Households fitting out a small kitchen need somewhere to keep cutlery, utensils and a few taller things, and a surface for slicing bread that doesn't take up the worktop. The product is a narrow kitchen base unit with four drawers and a pull-out bread board above them.

It stands in a row of units on a 100 mm planning module. A fitter sets it on a plinth, screws it to the wall, and holds the common worktop down from underneath with 4 mm countersunk wood screws. Handles are added in the kitchen, each with two M4 screws 86 mm apart. The buyer paints the case.

Drawers must not fall out when pulled hard, yet must come out without tools for cleaning. The board must come right out for washing.

A joinery works makes the unit in batches beside other widths. New tooling is limited to cutters and jigs.

| Target or limit | Value |
|---|---|
| Yearly volume | 2,000 |
| Case width | 400 mm, +0/−1 |
| Case height, plinth to worktop | 600 mm |
| Case depth, in line with neighbours | 580 mm |
| Projection beyond the case front, without handles | 25 mm or less |
| Empty mass | 30 kg or less |
| Height for contents, from the top drawer down | at least 35, 65, 65 and 130 mm |
| Drawer travel | at least 340 mm |
| Drawer contents | 5 kg; 10 kg in the lowest |
| Pull to open any drawer holding 5 kg | 30 N or less |
| Pull against a fully open drawer | 150 N |
| Board drawn out | at least 270 mm, with 150 N on its front edge |
| Timber moisture in use | 8 to 13% |

**Design reasoning**

**What loads the unit**

Three cases govern. An open drawer tips over the front of the case. The board does the same with 150 N on its edge. Damp air swells wood in its running gaps: across the grain I allow 0.3% for pine and 0.4% for beech per 1% of moisture.

**Sharing out 600 mm of height**

1. Four 25 mm rail levels, two 15 mm rails and a 21.5 mm slot for the board leave 448.5 mm. I divide it into drawer spaces of 70.5, 102, 102 and 174 mm, with the deepest at the bottom, where the heavy things belong.

**A case whose walls guide the drawers**

2. The sides are 24 mm plywood. Solid pine 535 mm deep would move 535 × 0.3% × 5 = 8 mm, against tracks glued along it that hardly change in length. A frame with a thin panel would need separate drawer guides. Plywood flush with the uprights gives one smooth wall and a 350 mm opening.

3. Pine uprights, 24.63 × 45 mm at 8% moisture, cover the plywood's front edges, hold the front rails and set the width of the case. At 25 mm they would already fill the 400 mm, and damp air could add 0.75 mm. They are sawn with their growth rings parallel to the sides, so that they swell only about 0.19% per 1% of moisture, or 0.47 mm for the pair. The thinner plywood has room to swell behind them. Every rail has the same tenon, 15 long, 21.5 wide and 7.8 mm thick. Its square corners just fit the round ends of a routed 28 × 8 mm mortise, so nobody squares a mortise by hand.

4. A 4 mm plywood back, nailed into rebates, keeps the case square. The top stays open until the worktop is laid. The case is left bare for the buyer's paint, which must stay off the inner walls and tracks, as they guide the drawers and board.

**Drawers on wood**

5. Each drawer slides on its sides' lower edges, over the front rail and two beech runners level with it. Ball-bearing slides would run lighter, but at about 12.5 mm a side they would cut the inside width from 324 to about 301 mm. I kept the width and the waxed wood, but the pull late in the travel is then too heavy.

6. The sides are 570 mm long and run on 118 mm behind the drawer back. At 380 mm of travel a third of their length is still in the case. The lowest drawer's 10 kg then presses its tail up with 98 × 163/182 = 88 N, against the runners above. With the back at the very end of the sides and the same stop, the drawer would travel 498 mm, and that force would be 98 × 221/64 = 340 N.

7. Play in height follows the material. The middle drawers' pine sides, 99.5 mm high, swell 1.5 mm and the runners 0.5 mm, so they get 2.5 mm. The top drawer gets 2 mm. Pine sides 172.5 mm high would swell 2.6 mm, so the deep drawer has plywood sides and needs only 1.5 mm.

8. The fronts are 18 mm birch plywood with a 7 mm lip that laps each upright by 5 mm. Inset fronts would show the 2 mm of side play as uneven gaps. Half-blind dovetails pass the pull on the handle to the sides. The front's core sits 0.5 mm above the track, so only the sides slide. Two 4.5 mm holes, 86 mm apart, take the handle's M4 screws.

9. The drawer bottoms are 4 mm plywood, with the face grain across the drawer. Under 10 kg the stress is 98 × 324/8 over a section of 429 × 4²/6 mm³, or 3.5 MPa. Plywood breaks at 30 MPa or more along its face grain.

**A stop that lets the drawer out**

10. A fixed block behind the rail would also keep the finished drawer from going in. A stop that the drawer dips under fails too, because the drawer already rests on its track. I use a beech turn button, 30 × 14 × 15 mm, screwed behind the rail. Turned down, it laps the drawer's back by 8 to 13.5 mm. A finger turns it aside from inside the open drawer, and friction under the snug screw holds it there.

11. The thin rail over the top drawer is the worst case for the screw. With 150 N at the button's very tip, it sees 150 × 15.5/7.5 = 310 N. I estimate that its thread in the pine holds about 700 N.

**The bread board**

12. The board slides between beech strips below and beech cleats above. At 300 mm out, 150 N on its edge presses the tail up with 150 × 328/243 = 202 N, and the thin rail carries 352 N. Taken all at mid-span, that is 352 × 350/4 over 37 × 15²/6 mm³, or 22 MPa. Clear pine breaks at about 80 MPa.

13. The panel is quarter-sawn beech, 346 mm wide in the 350 mm opening. It swells about 0.21% per 1% of moisture, or 3.6 mm over the range. Flat-sawn beech would swell 6.9 mm and jam.

14. Grooved end strips keep the panel flat. Glue goes on the middle 75 mm only, so the rest can swell along the grooves. The front strip is teak and stands 20 mm beyond the case, which is 13 mm beyond the drawer fronts. That overhang and a shallow cove give the fingers a hold. Its rear corners taper so that they don't catch on the uprights.

15. Farther out than 300 mm, the same load would press harder on the board's tail and on the thin rail, and the board could drop under someone cutting bread. A shorter beech button, 22 mm long, therefore stands up behind the thin rail, 7.5 mm into a groove under the board, and the groove's end meets it at 300 mm. With 150 N at its tip, its screw sees 150 × 7.5/7.5 = 150 N. The groove is 32 mm wide, so that with the board pushed in, finger and thumb can turn the button aside from the open top drawer and free the board for washing. The model shows it turned aside, as when the board goes in.

**Fixing it in the kitchen**

16. With every drawer and the board out and loaded, the net tipping moment about the foot of the case front is about 57 N m. Over 581 mm of height that is 98 N, and a 150 N tug at the top drawer's handle, 518 mm up, adds 134 N. Two 5 × 70 mm screws through the top rear rail share this load, 232 N in all or 116 N each. A set-back plinth raises it, so plugs to suit the wall and plinth have still to be chosen.

17. The cleats take the worktop screws. Their holes stand 33 mm from the wall, 15 mm clear of the tracks below, so a driver reaches them.

**Making 2,000 a year**

- Sides: saw from sheet; rout grooves, mortises and rebate. Track grooves end round at the back.
- Uprights and rails: saw planed pine; pick the uprights for their growth rings and plane them to 24.63 mm at 8% moisture; rout the mortises and cut the tenons with a disc cutter. All the tenons are the same size.
- Runners, slide strips and cleats: crosscut beech and rout the tongue; drill the cleats. The section is constant.
- Facings: crosscut pine and chamfer it. Buttons: rout and drill beech strip, in two lengths.
- Drawer fronts and sides: saw, then rout in jigs. Tails carry the cutter's 2 mm radius at the root.
- Backs and bottoms: saw to plain rectangles; drill the case back for the wall screws.
- Board: rout the tongues and the stop groove in a bought edge-glued panel; groove the strips.
- Bought: 31 nails, five 3.5 × 35 mm button screws and two wall screws.

**Assembly**

1. Glue an upright and the tracks to each side.
2. Glue all rails into the left wall, add the right wall and cramp the case square.
3. Glue on the chamfered pine facings and pin three of them; glue and nail the back.
4. Glue up each drawer, slide its bottom in from behind and nail it.
5. From the bottom up, try each drawer in place and screw on its button through the open top. Screw on the board's button too, turned aside.
6. Glue up the board, oil it and wax the tracks.
7. In the kitchen, take out the board and drawers to drive the wall and worktop screws. Put them back, then turn the drawers' buttons down and the board's up.

**Check against the brief**

| Target | Verdict |
|---|---|
| 2,000 a year | Tooling limit met: cutters and jigs only. Volume not shown: the hours per unit have to be worked out; not costed |
| Width, height, depth | Height and depth met: 600 and 580 mm. Width met by calculation: 350 + 2 × 24.63 = 399.26 mm dry, and 399.73 mm damp; whether the works can hold the 0.25 mm left either way has to be tested |
| Projection | Met: 20 mm |
| Mass | To be weighed with the slides that the drawers need: about 40 litres of wood at 0.63 kg/l is 25 kg, but four pairs of ball-bearing slides at about 1 kg a pair, in place of 1.3 kg of runners, make it about 28 kg |
| Height for contents | Met: 41, 77, 77 and 149 mm, measured under the buttons |
| Drawer travel | Met as drawn: 380 mm; the slides will decide it |
| Drawer contents | Met by calculation for the bottoms: 3.5 MPa against 30 MPa; open for the slides |
| 30 N pull with 5 kg | **Missed late in the travel** |
| 150 N against the stop | To be tested; 310 N against an estimated 700 N |
| Board | Met by calculation: 150 N at 300 mm out |
| Moisture | Met for the middle drawers: 2.0 mm of swelling in 2.5 mm. Not sure for the board: 3.6 in 4 mm leaves 0.4 mm for cutting tolerances, so a panel at 13% has to be tried in the narrowest opening |

The missed pull comes from the tipping. The deep drawer with 5 kg weighs 80 N and starts at 0.24 × 80 = 19 N. Fully out, with the pull at the handle adding to the tipping, its tail presses up with about 1.17 times the weight, so the pull is 0.24 × 80 × (1 + 2 × 1.17) = 64 N. The top drawer ends at about 44 N. Ball-bearing slides must replace the drawers' runners, at the cost in width given above; a type that opens with 30 N or less, carries the deep drawer with its 10 kg, travels at least 340 mm, holds 150 N at its end and releases by hand has to be chosen.

Other weak spots:

- The pine front rails will wear under the drawers, until slides carry them.
- The middle drawers droop about 5 mm at the front when fully open; the slides must cure this too.
- The board can swing about 6 mm each way at its front edge, and must dry after washing before it goes back.
- The board's button works only while it is turned up. Forgotten after washing, or fallen aside on a slack screw, it lets the board be drawn too far and drop under someone cutting bread. This danger remains open: a catch that springs up into the groove by itself must replace the button before release.
- A button may slacken with the seasons and need its screw tightened, until that catch and the slides' own stops take over.
- The unit must not be loaded before it is screwed to the wall.

The model that follows still has the waxed drawer runners and the board's turn button. Both have to be replaced before the unit can be released.

design.py (build123d, millimetres) builds the pieces and their assembly, and ends with product, the parts list, where each made piece names the folder of its shop programs. Its other words: bodies: what moves as one, the first standing still; joins: how the copies of a body hold; joints: a tree, each at 0 in the pose drawn; stops: copies that meet at the end of a range; order: each copy with the way it comes from, and how far; show: about six seconds of the product at work; stands: false if it is held, hung or bolted down; mounted: what a wall, door or bench holds; carries: the load of its use; yearly: how many are made in a year; spec: the ratings, loads, sizes and flows of such a product.

FILE: design.py
"""Kitchen base unit: four lipped drawers on wooden runners, under a pull-out board."""
from itertools import accumulate

from build123d import *


# Case: open at the top for the worktop; handles, plinth and worktop are added in the kitchen
OPENING, HEIGHT = 350, 600
DEPTH = 580
UPRIGHT_T, WALL = 24.63, 24  # uprights and sides, flush inside so that the walls guide the drawers
WIDTH = OPENING + 2 * UPRIGHT_T  # at 8% moisture; damp air adds 0.47
BEVEL = 2.5  # on uprights and facings; they meet in a V joint
FRAME_D, FACING_T = 45, 8  # depth of the uprights, and of the facings on the rails
RAIL_D = FRAME_D - FACING_T
RAIL_H, THIN_H = 25, 15
FIT = 0.2  # room for glue
JOINT, MORTISE_L, TENON_L = 8, 28, 15  # width of grooves and mortises, mortise length, tenon length
TENON_T = JOINT - FIT
TENON_W = 21.5  # its corners just meet the mortise's round ends
RELIEF = 0.5  # beyond each tenon, tongue, facing and sheet edge
FACING_L = OPENING - 2 * RELIEF
FACING_DROP = 1  # below the rail's top, so that no drawer rides on a facing
TONGUE_X, TONGUE_L = 14, 8  # the upright's tongue: middle from the inner face, length
RUNNER_W, RUNNER_L, RUNNER_TONGUE = 18, 488, 5.5
SHEET = 4  # back and drawer bottoms
REBATE_W = 16  # for the back, which lies flush so that the wall screws clamp solid wood
REAR = DEPTH - SHEET
BACK_W = OPENING + 2 * (REBATE_W - RELIEF)
WALL_SCREW_D, WALL_SCREW_L, WALL_HOLE, WALL_PITCH = 5, 70, 5.5, 200  # two screws into the wall keep the unit from tipping
CLEAT_W, CLEAT_X, CLEAT_PITCH = 45, 33, 400  # the holes stand clear of the tracks below, so that a driver reaches them
CLEAT_HOLE, CLEAT_SINK = 4.5, 9  # for the worktop's 4 mm countersunk screws
BACK_NAILS_X, BACK_NAILS_Z = (-140, 0, 140), (50, 175, 300, 425, 550)

# Board
BOARD_W, BOARD_T, BOARD_PLAY = 348, 20, 1.5
BOARD_PROUD, BOARD_EASE = 20, 1
BOARD_Z = HEIGHT - THIN_H - BOARD_PLAY - BOARD_T
BOARD_STROKE = 300  # to its working place; with its button turned aside it slides on and right out, to be washed
STRIP_W, STRIP_GROOVE, PANEL_TONGUE = 30, 6.5, 12
LEAD_W, LEAD_L = 2, 10  # the front strip's tapered rear corners lead it in between the uprights
PANEL_TONGUE_T = STRIP_GROOVE - FIT
PANEL_W = 346  # bought edge-glued from quarter-sawn staves; it guides the board, with room to swell
PANEL_Y = STRIP_W - BOARD_PROUD
PANEL_L = REAR - RAIL_H - STRIP_W - PANEL_Y
GRIP_L, GRIP_R, GRIP_DEPTH, GRIP_Y = 120, 5, 3, 8  # finger cove under the front strip

# Drawers
STACK = ["Deep", "Middle", "Middle", "Top"]  # from the floor up
FRONT_H = {"Deep": 182, "Middle": 110, "Top": 85}
FRONT_W, FRONT_GAP, FRONT_FOOT, FRONT_EASE = 360, 17, 22, 1.5
FRONT_T, LIP_T = 18, 7
CORE_T = FRONT_T - LIP_T
LIP_H = RAIL_H - FRONT_FOOT  # how far a front hangs below the top of its runners
HANDLE_HOLE, HANDLE_PITCH = 4.5, 86  # for M4 handle screws
HANDLE_DROP = {"Deep": 50, "Middle": 50, "Top": 42}
HANDLE_Z = {size: FRONT_H[size] - LIP_H - HANDLE_DROP[size] for size in FRONT_H}
PLAY_X = 2
PLAY_Z = {"Deep": 1.5, "Middle": 2.5, "Top": 2}  # pine sides swell in height, plywood ones do not
BOX_W = OPENING - PLAY_X
SIDE_T, SIDE_L, END_T = 12, 570, 15  # drawer sides and backs
SIDE_LEAD = 3  # chamfer on their rear corners, which ride onto the rails
STROKE = 380  # a third of each side stays in the case
GROOVE_Z, GROOVE_W, GROOVE_D = 10, 4.4, 5  # for the bottom; the back's housing is as deep
TAIL_W, TAIL_L, TAIL_T, TAIL_FLARE = 12, 8, 6, 14  # machine-cut half-blind dovetails
TAIL_R = 2  # at the root, since the tails are routed lying flat
TAIL_X, TAIL_EDGE = 5.2, 12  # centre of a socket's round end from the outer face and from the edge
TAILS = {"Deep": 7, "Middle": 4, "Top": 3}
BUTTON_L, BUTTON_W, BUTTON_T = 30, 14, 15
BUTTON_X = 20  # clear of the facing nails
BOARD_BUTTON_X, BOARD_BUTTON_L = -40, 22  # beside the top drawer's button
STOP_W, STOP_DEPTH, STOP_R = 32, 9, 5  # the groove under the board, wide enough for the button to turn in
STOP_L = BOARD_STROKE + BUTTON_T + STOP_R + 1
SCREW_D, SCREW_L, SCREW_PILOT, PILOT_L = 3.5, 35, 2.3, 22
BUTTON_HOLE, BUTTON_SINK = 4, 2 * SCREW_D  # driven snug, the flush head draws the button to its rail, so that it stays as set
BOTTOM_NAILS_X = (-120, 0, 120)
BUTTON_Y = FRAME_D + BUTTON_T
END_Y = BUTTON_Y + STROKE  # the sides run on behind the back, and carry the open drawer
END_W = BOX_W - 2 * (SIDE_T - GROOVE_D)
END_Z = GROOVE_Z + SHEET
BOTTOM_Y = CORE_T - GROOVE_D + RELIEF
BOTTOM_W, BOTTOM_L = END_W - 2 * RELIEF, END_Y + END_T - BOTTOM_Y

# Heights in the case
TRACK_Z = list(accumulate([FRONT_H[size] + FRONT_GAP for size in STACK[:-1]], initial=RAIL_H))
THIN_Z = [BOARD_Z - THIN_H, HEIGHT - THIN_H]
CEILING_Z = [z - RAIL_H for z in TRACK_Z[1:]] + THIN_Z[:1]
BOX_H = {size: top - z - PLAY_Z[size] for size, z, top in zip(STACK, TRACK_Z, CEILING_Z)}
RAIL_LEVELS = [z - RAIL_H / 2 for z in TRACK_Z]  # the middles of tenons and tongues
THIN_LEVELS = [z + TENON_T / 2 for z in THIN_Z]
LEVELS = RAIL_LEVELS + THIN_LEVELS
RAIL_Y, LOW_RAIL_Y = FACING_T + RAIL_D / 2, REAR - RAIL_D / 2
WALL_RAIL_Y, WALL_RAIL_Z = REAR - RAIL_H / 2, HEIGHT - RAIL_D / 2
PIVOT_Z = RAIL_LEVELS[1:] + [BOARD_Z - THIN_H / 2]  # the middle of the rail over each drawer
TAIL_PITCH = {size: (BOX_H[size] - 2 * TAIL_EDGE) / (n - 1) for size, n in TAILS.items()}

MIN, MID, MAX = Align.MIN, Align.CENTER, Align.MAX
FACE_FRONT, FACE_BACK, FACE_DOWN = Rot(90, 0, 0), Rot(-90, 0, 0), Rot(180, 0, 0)
HALF_TURN = Rot(0, 0, 180)


def make_upright(hand):
    """Origin: foot of the inner face, at the front. hand is 1 on the right, -1 on the left."""
    with BuildPart() as upright:
        Box(UPRIGHT_T, FRAME_D, HEIGHT, align=MIN)
        chamfer(edges().filter_by(Axis.Z).group_by(Axis.Y)[0], BEVEL)
        with Locations((TONGUE_X, FRAME_D, 0)):
            Box(TENON_T, TONGUE_L, HEIGHT, align=(MID, MIN, MIN))
        with BuildSketch(Plane.YZ), Locations([(RAIL_Y, z) for z in LEVELS]):
            SlotOverall(MORTISE_L, JOINT)
        extrude(amount=TENON_L + RELIEF, mode=Mode.SUBTRACT)
    return upright.part if hand > 0 else upright.part.mirror(Plane.YZ)


def make_side(hand):
    """Origin as the upright's."""
    with BuildPart() as side:
        with Locations((0, FRAME_D, 0)):
            Box(WALL, DEPTH - FRAME_D, HEIGHT, align=MIN)
        with Locations((TONGUE_X, FRAME_D, 0)):
            Box(JOINT, TONGUE_L + RELIEF, HEIGHT, align=(MID, MIN, MIN), mode=Mode.SUBTRACT)
        with Locations((0, REAR, 0)):
            Box(REBATE_W, SHEET, HEIGHT, align=MIN, mode=Mode.SUBTRACT)
        with BuildSketch(Plane.YZ), Locations([(FRAME_D + RUNNER_L / 2, z) for z in LEVELS]):
            SlotCenterToCenter(RUNNER_L, JOINT)
        extrude(amount=RUNNER_TONGUE + RELIEF, mode=Mode.SUBTRACT)
        with BuildSketch(Plane.YZ):
            with Locations((LOW_RAIL_Y, LEVELS[0])):
                SlotOverall(MORTISE_L, JOINT)
            with Locations((WALL_RAIL_Y, WALL_RAIL_Z)):
                SlotOverall(MORTISE_L, JOINT, rotation=90)
        extrude(amount=TENON_L + RELIEF, mode=Mode.SUBTRACT)
    return side.part if hand > 0 else side.part.mirror(Plane.YZ)


def make_plain_rail(height=RAIL_H, under=RAIL_H / 2):
    """Origin: midway between the tenons; under is the wood below it."""
    with BuildPart() as rail:
        with Locations((0, 0, -under)):
            Box(OPENING, RAIL_D, height, align=(MID, MID, MIN))
        Box(OPENING + 2 * TENON_L, TENON_W, TENON_T)
    return rail.part


def make_top_rail():
    """Its tenons are barefaced, which leaves wood over the top mortise."""
    return make_plain_rail(THIN_H, TENON_T / 2)


def make_rail(height=RAIL_H, under=RAIL_H / 2):
    """The rail over a drawer, with the pilot hole for its button's screw."""
    with BuildPart() as rail:
        add(make_plain_rail(height, under))
        with Locations(Pos(BUTTON_X, RAIL_D / 2, height / 2 - under) * FACE_BACK):
            Hole(SCREW_PILOT / 2, PILOT_L)
    return rail.part


def make_thin_rail():
    """It carries the board's button too."""
    with BuildPart() as rail:
        add(make_rail(THIN_H, TENON_T / 2))
        with Locations(Pos(BOARD_BUTTON_X, RAIL_D / 2, (THIN_H - TENON_T) / 2) * FACE_BACK):
            Hole(SCREW_PILOT / 2, PILOT_L)
    return rail.part


def make_wall_rail():
    with BuildPart() as rail:
        add(make_plain_rail())
        with Locations(Plane.XY.offset(RAIL_H / 2)), GridLocations(WALL_PITCH, 0, 2, 1):
            CounterSinkHole(WALL_HOLE / 2, WALL_SCREW_D, counter_sink_angle=90)
    return rail.part


def make_facing(height=RAIL_H - FACING_DROP):
    """The chamfered lipping on a front rail. Origin: middle of the lower front edge."""
    with BuildPart() as facing:
        Box(FACING_L, FACING_T, height, align=(MID, MIN, MIN))
        chamfer(faces().sort_by(Axis.Y)[0].edges().sort_by(Axis.Z)[:3], BEVEL)
    return facing.part


def make_top_facing():
    return make_facing(THIN_H)


def make_runner(height=RAIL_H, under=RAIL_H / 2, width=RUNNER_W):
    """Origin: middle of the tongue's root."""
    with BuildPart() as runner:
        with BuildSketch(Plane.XZ):
            with Locations((0, -under)):
                Rectangle(width, height, align=(MAX, MIN))
            Rectangle(RUNNER_TONGUE, TENON_T, align=(MIN, MID))
        extrude(amount=RUNNER_L / 2, both=True)
    return runner.part


def make_slide_strip():
    return make_runner(THIN_H, TENON_T / 2)


def make_worktop_cleat():
    """It holds the board's tail down, and the worktop is screwed to it from below."""
    with BuildPart() as cleat:
        add(make_runner(THIN_H, TENON_T / 2, CLEAT_W))
        with Locations(Pos(-CLEAT_X, 0, -TENON_T / 2) * FACE_DOWN), GridLocations(0, CLEAT_PITCH, 1, 2):
            CounterSinkHole(CLEAT_HOLE / 2, CLEAT_SINK / 2, counter_sink_angle=90)
    return cleat.part


def make_back():
    with BuildPart() as back:
        with BuildSketch(Plane.XZ):
            Rectangle(BACK_W, HEIGHT, align=(MID, MIN))
            with Locations((0, WALL_RAIL_Z)), GridLocations(WALL_PITCH, 0, 2, 1):
                Circle(WALL_HOLE / 2, mode=Mode.SUBTRACT)
        extrude(amount=-SHEET)
    return back.part


def dovetail(fit):
    """One tail's outline. Origin: middle of its root."""
    with BuildSketch() as tail:
        Trapezoid(TAIL_W - fit, TAIL_L, 90 - TAIL_FLARE, align=(MID, MAX))
        Rectangle(2 * TAIL_W, TAIL_R, align=(MID, MIN))
        fillet(vertices().group_by(Axis.Y)[1].sort_by(Axis.X)[1:3], TAIL_R)
        Rectangle(2 * TAIL_W, TAIL_R, align=(MID, MIN), mode=Mode.SUBTRACT)
    return tail.sketch


def tail_places(size):
    """On the outer face, at a drawer's right corner; z points inward."""
    return [Pos(BOX_W / 2, CORE_T, TAIL_EDGE + n * TAIL_PITCH[size]) * Rot(0, -90, 0) for n in range(TAILS[size])]


def socket():
    """What the dovetail cutter and the round-over take out of a front."""
    with BuildPart() as cut:
        with BuildSketch(Plane.XY.offset(TAIL_X)):
            add(dovetail(0))
            split(bisect_by=Plane.YZ)
        revolve(axis=Axis((0, 0, TAIL_X), (0, 1, 0)))
        extrude(dovetail(0), TAIL_X, dir=(0, 0, 1))
    return cut.part


def make_front(size):
    """Origin, as of a drawer's sides: on the frame's face, level with the runners, in the middle."""
    sockets = [place * socket() for place in tail_places(size)]
    with BuildPart() as front:
        with Locations((0, 0, -LIP_H)):
            Box(FRONT_W, LIP_T, FRONT_H[size], align=(MID, MAX, MIN))
        fillet(faces().sort_by(Axis.Y)[0].edges(), FRONT_EASE)
        with Locations((0, 0, RELIEF)):  # only the sides slide, so the front can't catch on the rail
            Box(BOX_W, CORE_T, BOX_H[size] - RELIEF, align=(MID, MIN, MIN))
        add(sockets + [cut.mirror(Plane.YZ) for cut in sockets], mode=Mode.SUBTRACT)
        with Locations((0, CORE_T, GROOVE_Z)):
            Box(BOX_W, GROOVE_D, GROOVE_W, align=(MID, MAX, MIN), mode=Mode.SUBTRACT)
        with Locations(Plane.XZ), Locations((0, HANDLE_Z[size])), GridLocations(HANDLE_PITCH, 0, 2, 1):
            Hole(HANDLE_HOLE / 2)
    return front.part


def make_drawer_side(size, hand):
    tails, inner = [place * dovetail(FIT).face() for place in tail_places(size)], BOX_W / 2 - SIDE_T
    with BuildPart() as side:
        with Locations((inner, CORE_T, 0)):
            Box(SIDE_T, SIDE_L - TAIL_L, BOX_H[size], align=MIN)
        chamfer(edges().filter_by(Axis.X).group_by(Axis.Y)[-1], SIDE_LEAD)
        extrude(tails, TAIL_T, dir=(-1, 0, 0))
        with Locations((inner, CORE_T, GROOVE_Z)):
            Box(GROOVE_D, SIDE_L, GROOVE_W, align=MIN, mode=Mode.SUBTRACT)
        with Locations((inner, END_Y, 0)):
            Box(GROOVE_D, END_T + FIT, BOX_H[size], align=MIN, mode=Mode.SUBTRACT)
    return side.part if hand > 0 else side.part.mirror(Plane.YZ)


def make_drawer_back(size):
    """Origin: middle of the inner face's lower edge."""
    with BuildPart() as back:
        Box(END_W, END_T, BOX_H[size] - END_Z, align=(MID, MIN, MIN))
    return back.part


def make_drawer_bottom():
    with BuildPart() as bottom:
        Box(BOTTOM_W, BOTTOM_L, SHEET, align=(MID, MIN, MIN))
    return bottom.part


def make_turn_button(length=BUTTON_L):
    """Turned down behind a rail, it stops the drawer's back; turned aside, it stays there and lets the drawer out or in."""
    with BuildPart() as button:
        with BuildSketch(), Locations((0, (length - BUTTON_W) / 2)):
            SlotOverall(length, BUTTON_W, rotation=90)
        extrude(amount=-BUTTON_T)
        CounterSinkHole(BUTTON_HOLE / 2, BUTTON_SINK / 2, counter_sink_angle=90)
    return button.part


def make_board_button():
    """Turned up into the groove under the board, it stops the board at its working place."""
    return make_turn_button(BOARD_BUTTON_L)


def make_board_panel():
    """Origin: middle of the front shoulder's lower edge."""
    with BuildPart() as panel:
        Box(PANEL_W, PANEL_L, BOARD_T, align=(MID, MIN, MIN))
        with Locations((0, PANEL_L / 2, BOARD_T / 2)):
            Box(PANEL_W, PANEL_L + 2 * PANEL_TONGUE, PANEL_TONGUE_T)
        with BuildSketch(), Locations((BOARD_BUTTON_X, BUTTON_Y + BOARD_STROKE - PANEL_Y)):
            RectangleRounded(STOP_W, STOP_L, STOP_R, align=(MID, MAX))
        extrude(amount=STOP_DEPTH, dir=(0, 0, 1), mode=Mode.SUBTRACT)
    return panel.part


def make_rear_strip():
    """Origin: middle of the grooved face's lower edge."""
    with BuildPart() as strip:
        Box(BOARD_W, STRIP_W, BOARD_T, align=(MID, MAX, MIN))
        chamfer(faces().sort_by(Axis.Y)[0].edges(), BOARD_EASE)
        with Locations((0, 0, BOARD_T / 2)):
            Box(BOARD_W, PANEL_TONGUE + RELIEF, STRIP_GROOVE, align=(MID, MAX, MID), mode=Mode.SUBTRACT)
    return strip.part


def make_front_strip():
    with BuildPart() as strip:
        add(make_rear_strip())
        with BuildSketch():
            Polygon((BOARD_W / 2, -LEAD_L), (BOARD_W / 2, 0), (BOARD_W / 2 - LEAD_W, 0), align=None)
            mirror(about=Plane.YZ)
        extrude(amount=BOARD_T, dir=(0, 0, 1), mode=Mode.SUBTRACT)
        with BuildSketch(Plane.XY.offset(GRIP_DEPTH - GRIP_R)), Locations((0, GRIP_Y - STRIP_W)):
            SlotCenterToCenter(GRIP_L, 2 * GRIP_R)
            Rectangle(2 * GRIP_L, GRIP_R, align=(MID, MAX), mode=Mode.SUBTRACT)
        revolve(axis=Axis((0, GRIP_Y - STRIP_W, GRIP_DEPTH - GRIP_R), (1, 0, 0)), mode=Mode.SUBTRACT)
    return strip.part


def make_fastener(d, length, head, rim, neck, point):
    # A nail or wood screw, driven flush with z = 0; a nail's four-sided point is drawn round
    with BuildPart() as fastener:
        with BuildSketch(Plane.XZ):
            Polygon((0, 0), (0, -length), (d / 20, -length), (d / 2, point - length), (d / 2, -rim - neck),
                    *([(head / 2, -rim)] if rim else []), (head / 2, 0), align=None)
        revolve(axis=Axis.Z)
    return fastener.part


def make_nail():
    return make_fastener(1.4, 25, head=3.2, rim=0.42, neck=0.21, point=2.24)


def make_facing_nail():
    return make_fastener(1.4, 25, head=2.1, rim=0.7, neck=0.84, point=2.24)


def make_wood_screw(d, length):
    return make_fastener(d, length, head=2 * d, rim=0, neck=d / 2, point=1.2 * d)


BUTTON_AT = [(BUTTON_X, BUTTON_Y, z) for z in PIVOT_Z]
BOARD_BUTTON_AT = (BOARD_BUTTON_X, BUTTON_Y, PIVOT_Z[-1])
BACK_NAILS = [(hand * (OPENING + REBATE_W) / 2, z) for hand in (-1, 1) for z in BACK_NAILS_Z]
BACK_NAILS += [(x, z) for z in (LEVELS[0], WALL_RAIL_Z) for x in BACK_NAILS_X]
FACING_NAILS_Z = [RAIL_LEVELS[1], RAIL_LEVELS[2], HEIGHT - THIN_H / 2]

if __name__ == "__main__":
    left, right = Pos(-OPENING / 2, 0, 0), Pos(OPENING / 2, 0, 0)
    walls = [Pos(0, FRAME_D + RUNNER_L / 2, 0) * wall for wall in (left * HALF_TURN, right)]
    drawers = [Pos(0, 0, z) for z in TRACK_Z]
    deep, middles, top = drawers[0], drawers[1:3], drawers[3]
    rear = Pos(0, END_Y, END_Z)
    rail, plain_rail, facing, runner = make_rail(), make_plain_rail(), make_facing(), make_runner()
    slide_strip, cleat, bottom, button = make_slide_strip(), make_worktop_cleat(), make_drawer_bottom(), make_turn_button()
    nail, facing_nail = make_nail(), make_facing_nail()
    screw, wall_screw = make_wood_screw(SCREW_D, SCREW_L), make_wood_screw(WALL_SCREW_D, WALL_SCREW_L)

    assembly = Compound(children=[
        left * make_upright(-1),  # Left upright-1
        right * make_upright(1),  # Right upright-1
        left * make_side(-1),  # Left side-1
        right * make_side(1),  # Right side-1
        *[Pos(0, y, LEVELS[0]) * plain_rail for y in (RAIL_Y, LOW_RAIL_Y)],  # Bottom rail
        *[Pos(0, RAIL_Y, z) * rail for z in RAIL_LEVELS[1:]],  # Rail
        Pos(0, RAIL_Y, THIN_LEVELS[0]) * make_thin_rail(),  # Thin rail-1
        Pos(0, RAIL_Y, THIN_LEVELS[1]) * make_top_rail(),  # Top rail-1
        Pos(0, WALL_RAIL_Y, WALL_RAIL_Z) * FACE_FRONT * make_wall_rail(),  # Wall rail-1
        *[Pos(0, 0, z - RAIL_H) * facing for z in TRACK_Z],  # Facing
        Pos(0, 0, THIN_Z[1]) * make_top_facing(),  # Top facing-1
        *[Pos(0, 0, z) * FACE_FRONT * facing_nail for z in FACING_NAILS_Z],  # Facing nail
        *[Pos(0, 0, z) * wall * runner for wall in walls for z in RAIL_LEVELS],  # Runner
        *[Pos(0, 0, THIN_LEVELS[0]) * wall * slide_strip for wall in walls],  # Slide strip
        *[Pos(0, 0, THIN_LEVELS[1]) * wall * cleat for wall in walls],  # Worktop cleat
        Pos(0, REAR, 0) * make_back(),  # Back-1
        *[Pos(x, DEPTH, z) * FACE_BACK * nail for x, z in BACK_NAILS],  # Back nail
        *[Pos(hand * WALL_PITCH / 2, REAR - RAIL_H, WALL_RAIL_Z) * FACE_FRONT * wall_screw for hand in (-1, 1)],  # Wall screw
        deep * make_front("Deep"),  # Deep front-1
        deep * make_drawer_side("Deep", -1),  # Deep left side-1
        deep * make_drawer_side("Deep", 1),  # Deep right side-1
        deep * rear * make_drawer_back("Deep"),  # Deep back-1
        *[at * make_front("Middle") for at in middles],  # Middle front
        *[at * make_drawer_side("Middle", -1) for at in middles],  # Middle left side
        *[at * make_drawer_side("Middle", 1) for at in middles],  # Middle right side
        *[at * rear * make_drawer_back("Middle") for at in middles],  # Middle back
        top * make_front("Top"),  # Top front-1
        top * make_drawer_side("Top", -1),  # Top left side-1
        top * make_drawer_side("Top", 1),  # Top right side-1
        top * rear * make_drawer_back("Top"),  # Top back-1
        *[at * Pos(0, BOTTOM_Y, GROOVE_Z) * bottom for at in drawers],  # Drawer bottom
        *[at * Pos(x, END_Y + END_T / 2, GROOVE_Z) * FACE_DOWN * nail for at in drawers for x in BOTTOM_NAILS_X],  # Bottom nail
        *[Pos(at) * FACE_BACK * button for at in BUTTON_AT],  # Turn button
        Pos(BOARD_BUTTON_AT) * FACE_BACK * Rot(0, 0, 90) * make_board_button(),  # Board button-1
        *[Pos(at) * FACE_BACK * screw for at in [*BUTTON_AT, BOARD_BUTTON_AT]],  # Button screw
        Pos(0, PANEL_Y, BOARD_Z) * make_board_panel(),  # Board panel-1
        Pos(0, PANEL_Y, BOARD_Z) * make_front_strip(),  # Front strip-1
        Pos(0, PANEL_Y + PANEL_L, BOARD_Z) * HALF_TURN * make_rear_strip(),  # Rear strip-1
    ])


def copies(piece, first, last):
    return [f"{piece}-{n}" for n in range(first, last + 1)]


def made(material, finish, *names):
    return {name: {"folder": name.lower().replace(" ", "_"), "material": material, "finish": finish} for name in names}


def put(names, way, travel):
    return {"put": names, "from": way, "travel": travel}


LEFT, RIGHT, FRONT, BEHIND, BELOW, ABOVE = [-1, 0, 0], [1, 0, 0], [0, -1, 0], [0, 1, 0], [0, 0, -1], [0, 0, 1]
FRONT_RAILS, REAR_RAILS = ["Bottom rail-1", *copies("Rail", 1, 3), "Thin rail-1", "Top rail-1"], ["Bottom rail-2", "Wall rail-1"]
FACINGS = copies("Facing", 1, 4) + ["Top facing-1"]
TRACKS = {"Left": copies("Runner", 1, 4) + ["Slide strip-1", "Worktop cleat-1"], "Right": copies("Runner", 5, 8) + ["Slide strip-2", "Worktop cleat-2"]}
PANEL, STRIPS = "Board panel-1", ["Front strip-1", "Rear strip-1"]
WALL_SCREWS = copies("Wall screw", 1, 2)

NAIL = {"bought": "nail 1.4 x 25, flat head 3.2, steel", "material": "mild steel wire", "finish": "bright steel", "grams": 0.3}

bodies = {"case": ["Back-1"], "board": [PANEL, *STRIPS], "board button": ["Board button-1"]}
joins = [[facing, rail, "glue"] for facing, rail in zip(FACINGS, FRONT_RAILS[:4] + FRONT_RAILS[-1:])]
joins += [[strip, PANEL, "glue"] for strip in STRIPS]  # over the middle 75 only: the panel swells outward along the dry grooves
joints = [{"name": "board", "type": "slide", "on": "case", "moves": "board", "at": [0, 0, BOARD_Z], "axis": FRONT, "range": [0, BOARD_STROKE], "comes_out": True}]
# The board's button is drawn turned aside, as when the board goes in; turned up, it stops the board at the end of its range
joints += [{"name": "board button", "type": "hinge", "on": "case", "moves": "board button", "at": BOARD_BUTTON_AT, "axis": BEHIND, "holds_by": ["Board button-1", "Thin rail-1"]}]
stops = [{"joint": "board", "at": 0, "between": ["Rear strip-1", "Wall rail-1"]}]
order = []

for hand, inward in (("Left", RIGHT), ("Right", LEFT)):
    side, upright = f"{hand} side-1", f"{hand} upright-1"
    joins += [[side, other, "glue"] for other in [upright, "Back-1", *REAR_RAILS, *TRACKS[hand]]]
    joins += [[upright, other, "glue"] for other in FRONT_RAILS]
    order += [{"group": f"{hand} wall", "steps": [{"put": [side]}, put([upright], FRONT, 30), put(TRACKS[hand], inward, 30)]}]
order += [{"put": ["@Left wall"]}, put(FRONT_RAILS + REAR_RAILS, RIGHT, 60), put(["@Right wall"], RIGHT, 60),
          put(FACINGS, FRONT, 30), put(copies("Facing nail", 1, len(FACING_NAILS_Z)), FRONT, 40),
          put(["Back-1"], BEHIND, 30), put(copies("Back nail", 1, len(BACK_NAILS)), BEHIND, 40)]

# Each drawer is tried in its opening, and its button is then screwed on through the open top
for n, (size, z, pivot) in enumerate(zip(STACK, TRACK_Z, BUTTON_AT), 1):
    front, left_side, right_side, back = (f"{size} {piece}-{STACK[:n].count(size)}" for piece in ("front", "left side", "right side", "back"))
    nails = copies("Bottom nail", (n - 1) * len(BOTTOM_NAILS_X) + 1, n * len(BOTTOM_NAILS_X))
    drawer, bottom, button = f"drawer {n}", f"Drawer bottom-{n}", f"Turn button-{n}"
    swing = 90 if size == "Top" else 166  # up to the board, or to the next drawer's bottom
    bodies |= {drawer: [front, left_side, right_side, back, bottom, *nails], f"button {n}": [button]}
    joins += [[side, end, "glue"] for side in (left_side, right_side) for end in (front, back)]
    joints += [{"name": drawer, "type": "slide", "on": "case", "moves": drawer, "at": [0, 0, z], "axis": FRONT, "range": [0, STROKE]},
               {"name": f"button {n}", "type": "hinge", "on": "case", "moves": f"button {n}", "at": pivot, "axis": BEHIND, "range": [-swing, swing], "holds_by": [button, FRONT_RAILS[n]]}]
    stops += [{"joint": drawer, "at": 0, "between": [front, "Left upright-1"]},
              {"joint": drawer, "at": STROKE, "between": [back, button]}]
    order += [{"group": drawer, "steps": [{"put": [front]}, put([left_side], LEFT, 30), put([back], RIGHT, 30), put([right_side], RIGHT, 30),
                                          put([bottom], BEHIND, SIDE_L), put(nails, BELOW, 40)]},
              put([f"@{drawer}"], FRONT, DEPTH), put([button], ABOVE, HEIGHT), {"put": [f"Button screw-{n}"], "path": [[0, 40, 0], [0, 0, HEIGHT]]}]

order += [put(["Board button-1"], ABOVE, HEIGHT), {"put": ["Button screw-5"], "path": [[0, 40, 0], [0, 0, HEIGHT]]},
          {"put": WALL_SCREWS, "path": [[0, -100, 0], [0, 0, 60]]},
          {"group": "board", "steps": [{"put": [PANEL]}, put(STRIPS[:1], FRONT, 30), put(STRIPS[1:], BEHIND, 30)]}, put(["@board"], FRONT, DEPTH)]

product = {
    "name": "Kitchen base unit with four drawers and a pull-out board",
    "yearly": 2000,
    "pieces": {
        **made("pine", "pine", "Left upright", "Right upright", "Bottom rail", "Rail", "Thin rail", "Top rail", "Wall rail", "Facing", "Top facing"),
        **made("plywood", "maple", *[f"{size} front" for size in FRONT_H]),  # birch plywood, its face grain upright
        **made("plywood", "plywood", "Left side", "Right side", "Back", "Drawer bottom"),
        **made("pine", "pine", *[f"{size} {piece}" for size in ("Top", "Middle") for piece in ("left side", "right side", "back")]),
        **made("plywood", "plywood", "Deep left side", "Deep right side", "Deep back"),  # too wide to glue fast in solid wood
        # The board has waterproof glue and is oiled once glued up, and the tracks are waxed; the pieces are listed bare
        **made("beech", "beech", "Runner", "Slide strip", "Worktop cleat", "Turn button", "Board button", "Board panel", "Rear strip"),
        **made("teak", "teak", "Front strip"),
        "Back nail": NAIL,
        "Bottom nail": NAIL,
        "Facing nail": {"bought": "nail 1.4 x 25, lost head 2.1, steel", "material": "mild steel wire", "finish": "blackened steel", "grams": 0.3},
        "Button screw": {"bought": f"WOOD {SCREW_D}x{SCREW_L}"},
        "Wall screw": {"bought": f"WOOD {WALL_SCREW_D}x{WALL_SCREW_L}"},
    },
    "bodies": bodies,
    "joins": joins,
    "joints": joints,
    "stops": stops,
    "order": order,
    "stands": False,  # it is set on a plinth and screwed to the wall
    "mounted": ["Wall rail-1", *WALL_SCREWS],
    "carries": [{"on": ["Front strip-1"], "newtons": 150}, {"on": ["Drawer bottom-1"], "newtons": 100},
                *[{"on": [bottom], "newtons": 50} for bottom in copies("Drawer bottom", 2, 4)]],
    "show": [{"move": {"board": BOARD_STROKE}, "seconds": 1},
             {"move": {"board": 0, "drawer 1": STROKE}, "seconds": 1.2},
             {"move": {"drawer 2": 0.75 * STROKE, "drawer 3": 0.5 * STROKE, "drawer 4": 0.25 * STROKE}, "seconds": 1.5},
             {"move": {"drawer 1": 0, "drawer 2": 0, "drawer 3": 0, "drawer 4": STROKE}, "seconds": 1.3},
             {"move": {"drawer 4": 0}, "seconds": 1}],
    "spec": {"size": [WIDTH, BOARD_PROUD + REAR - RAIL_H + WALL_SCREW_L, HEIGHT], "loads": [{"joint": joint["name"], "newtons": 150} for joint in joints if joint["type"] == "slide"]},
}
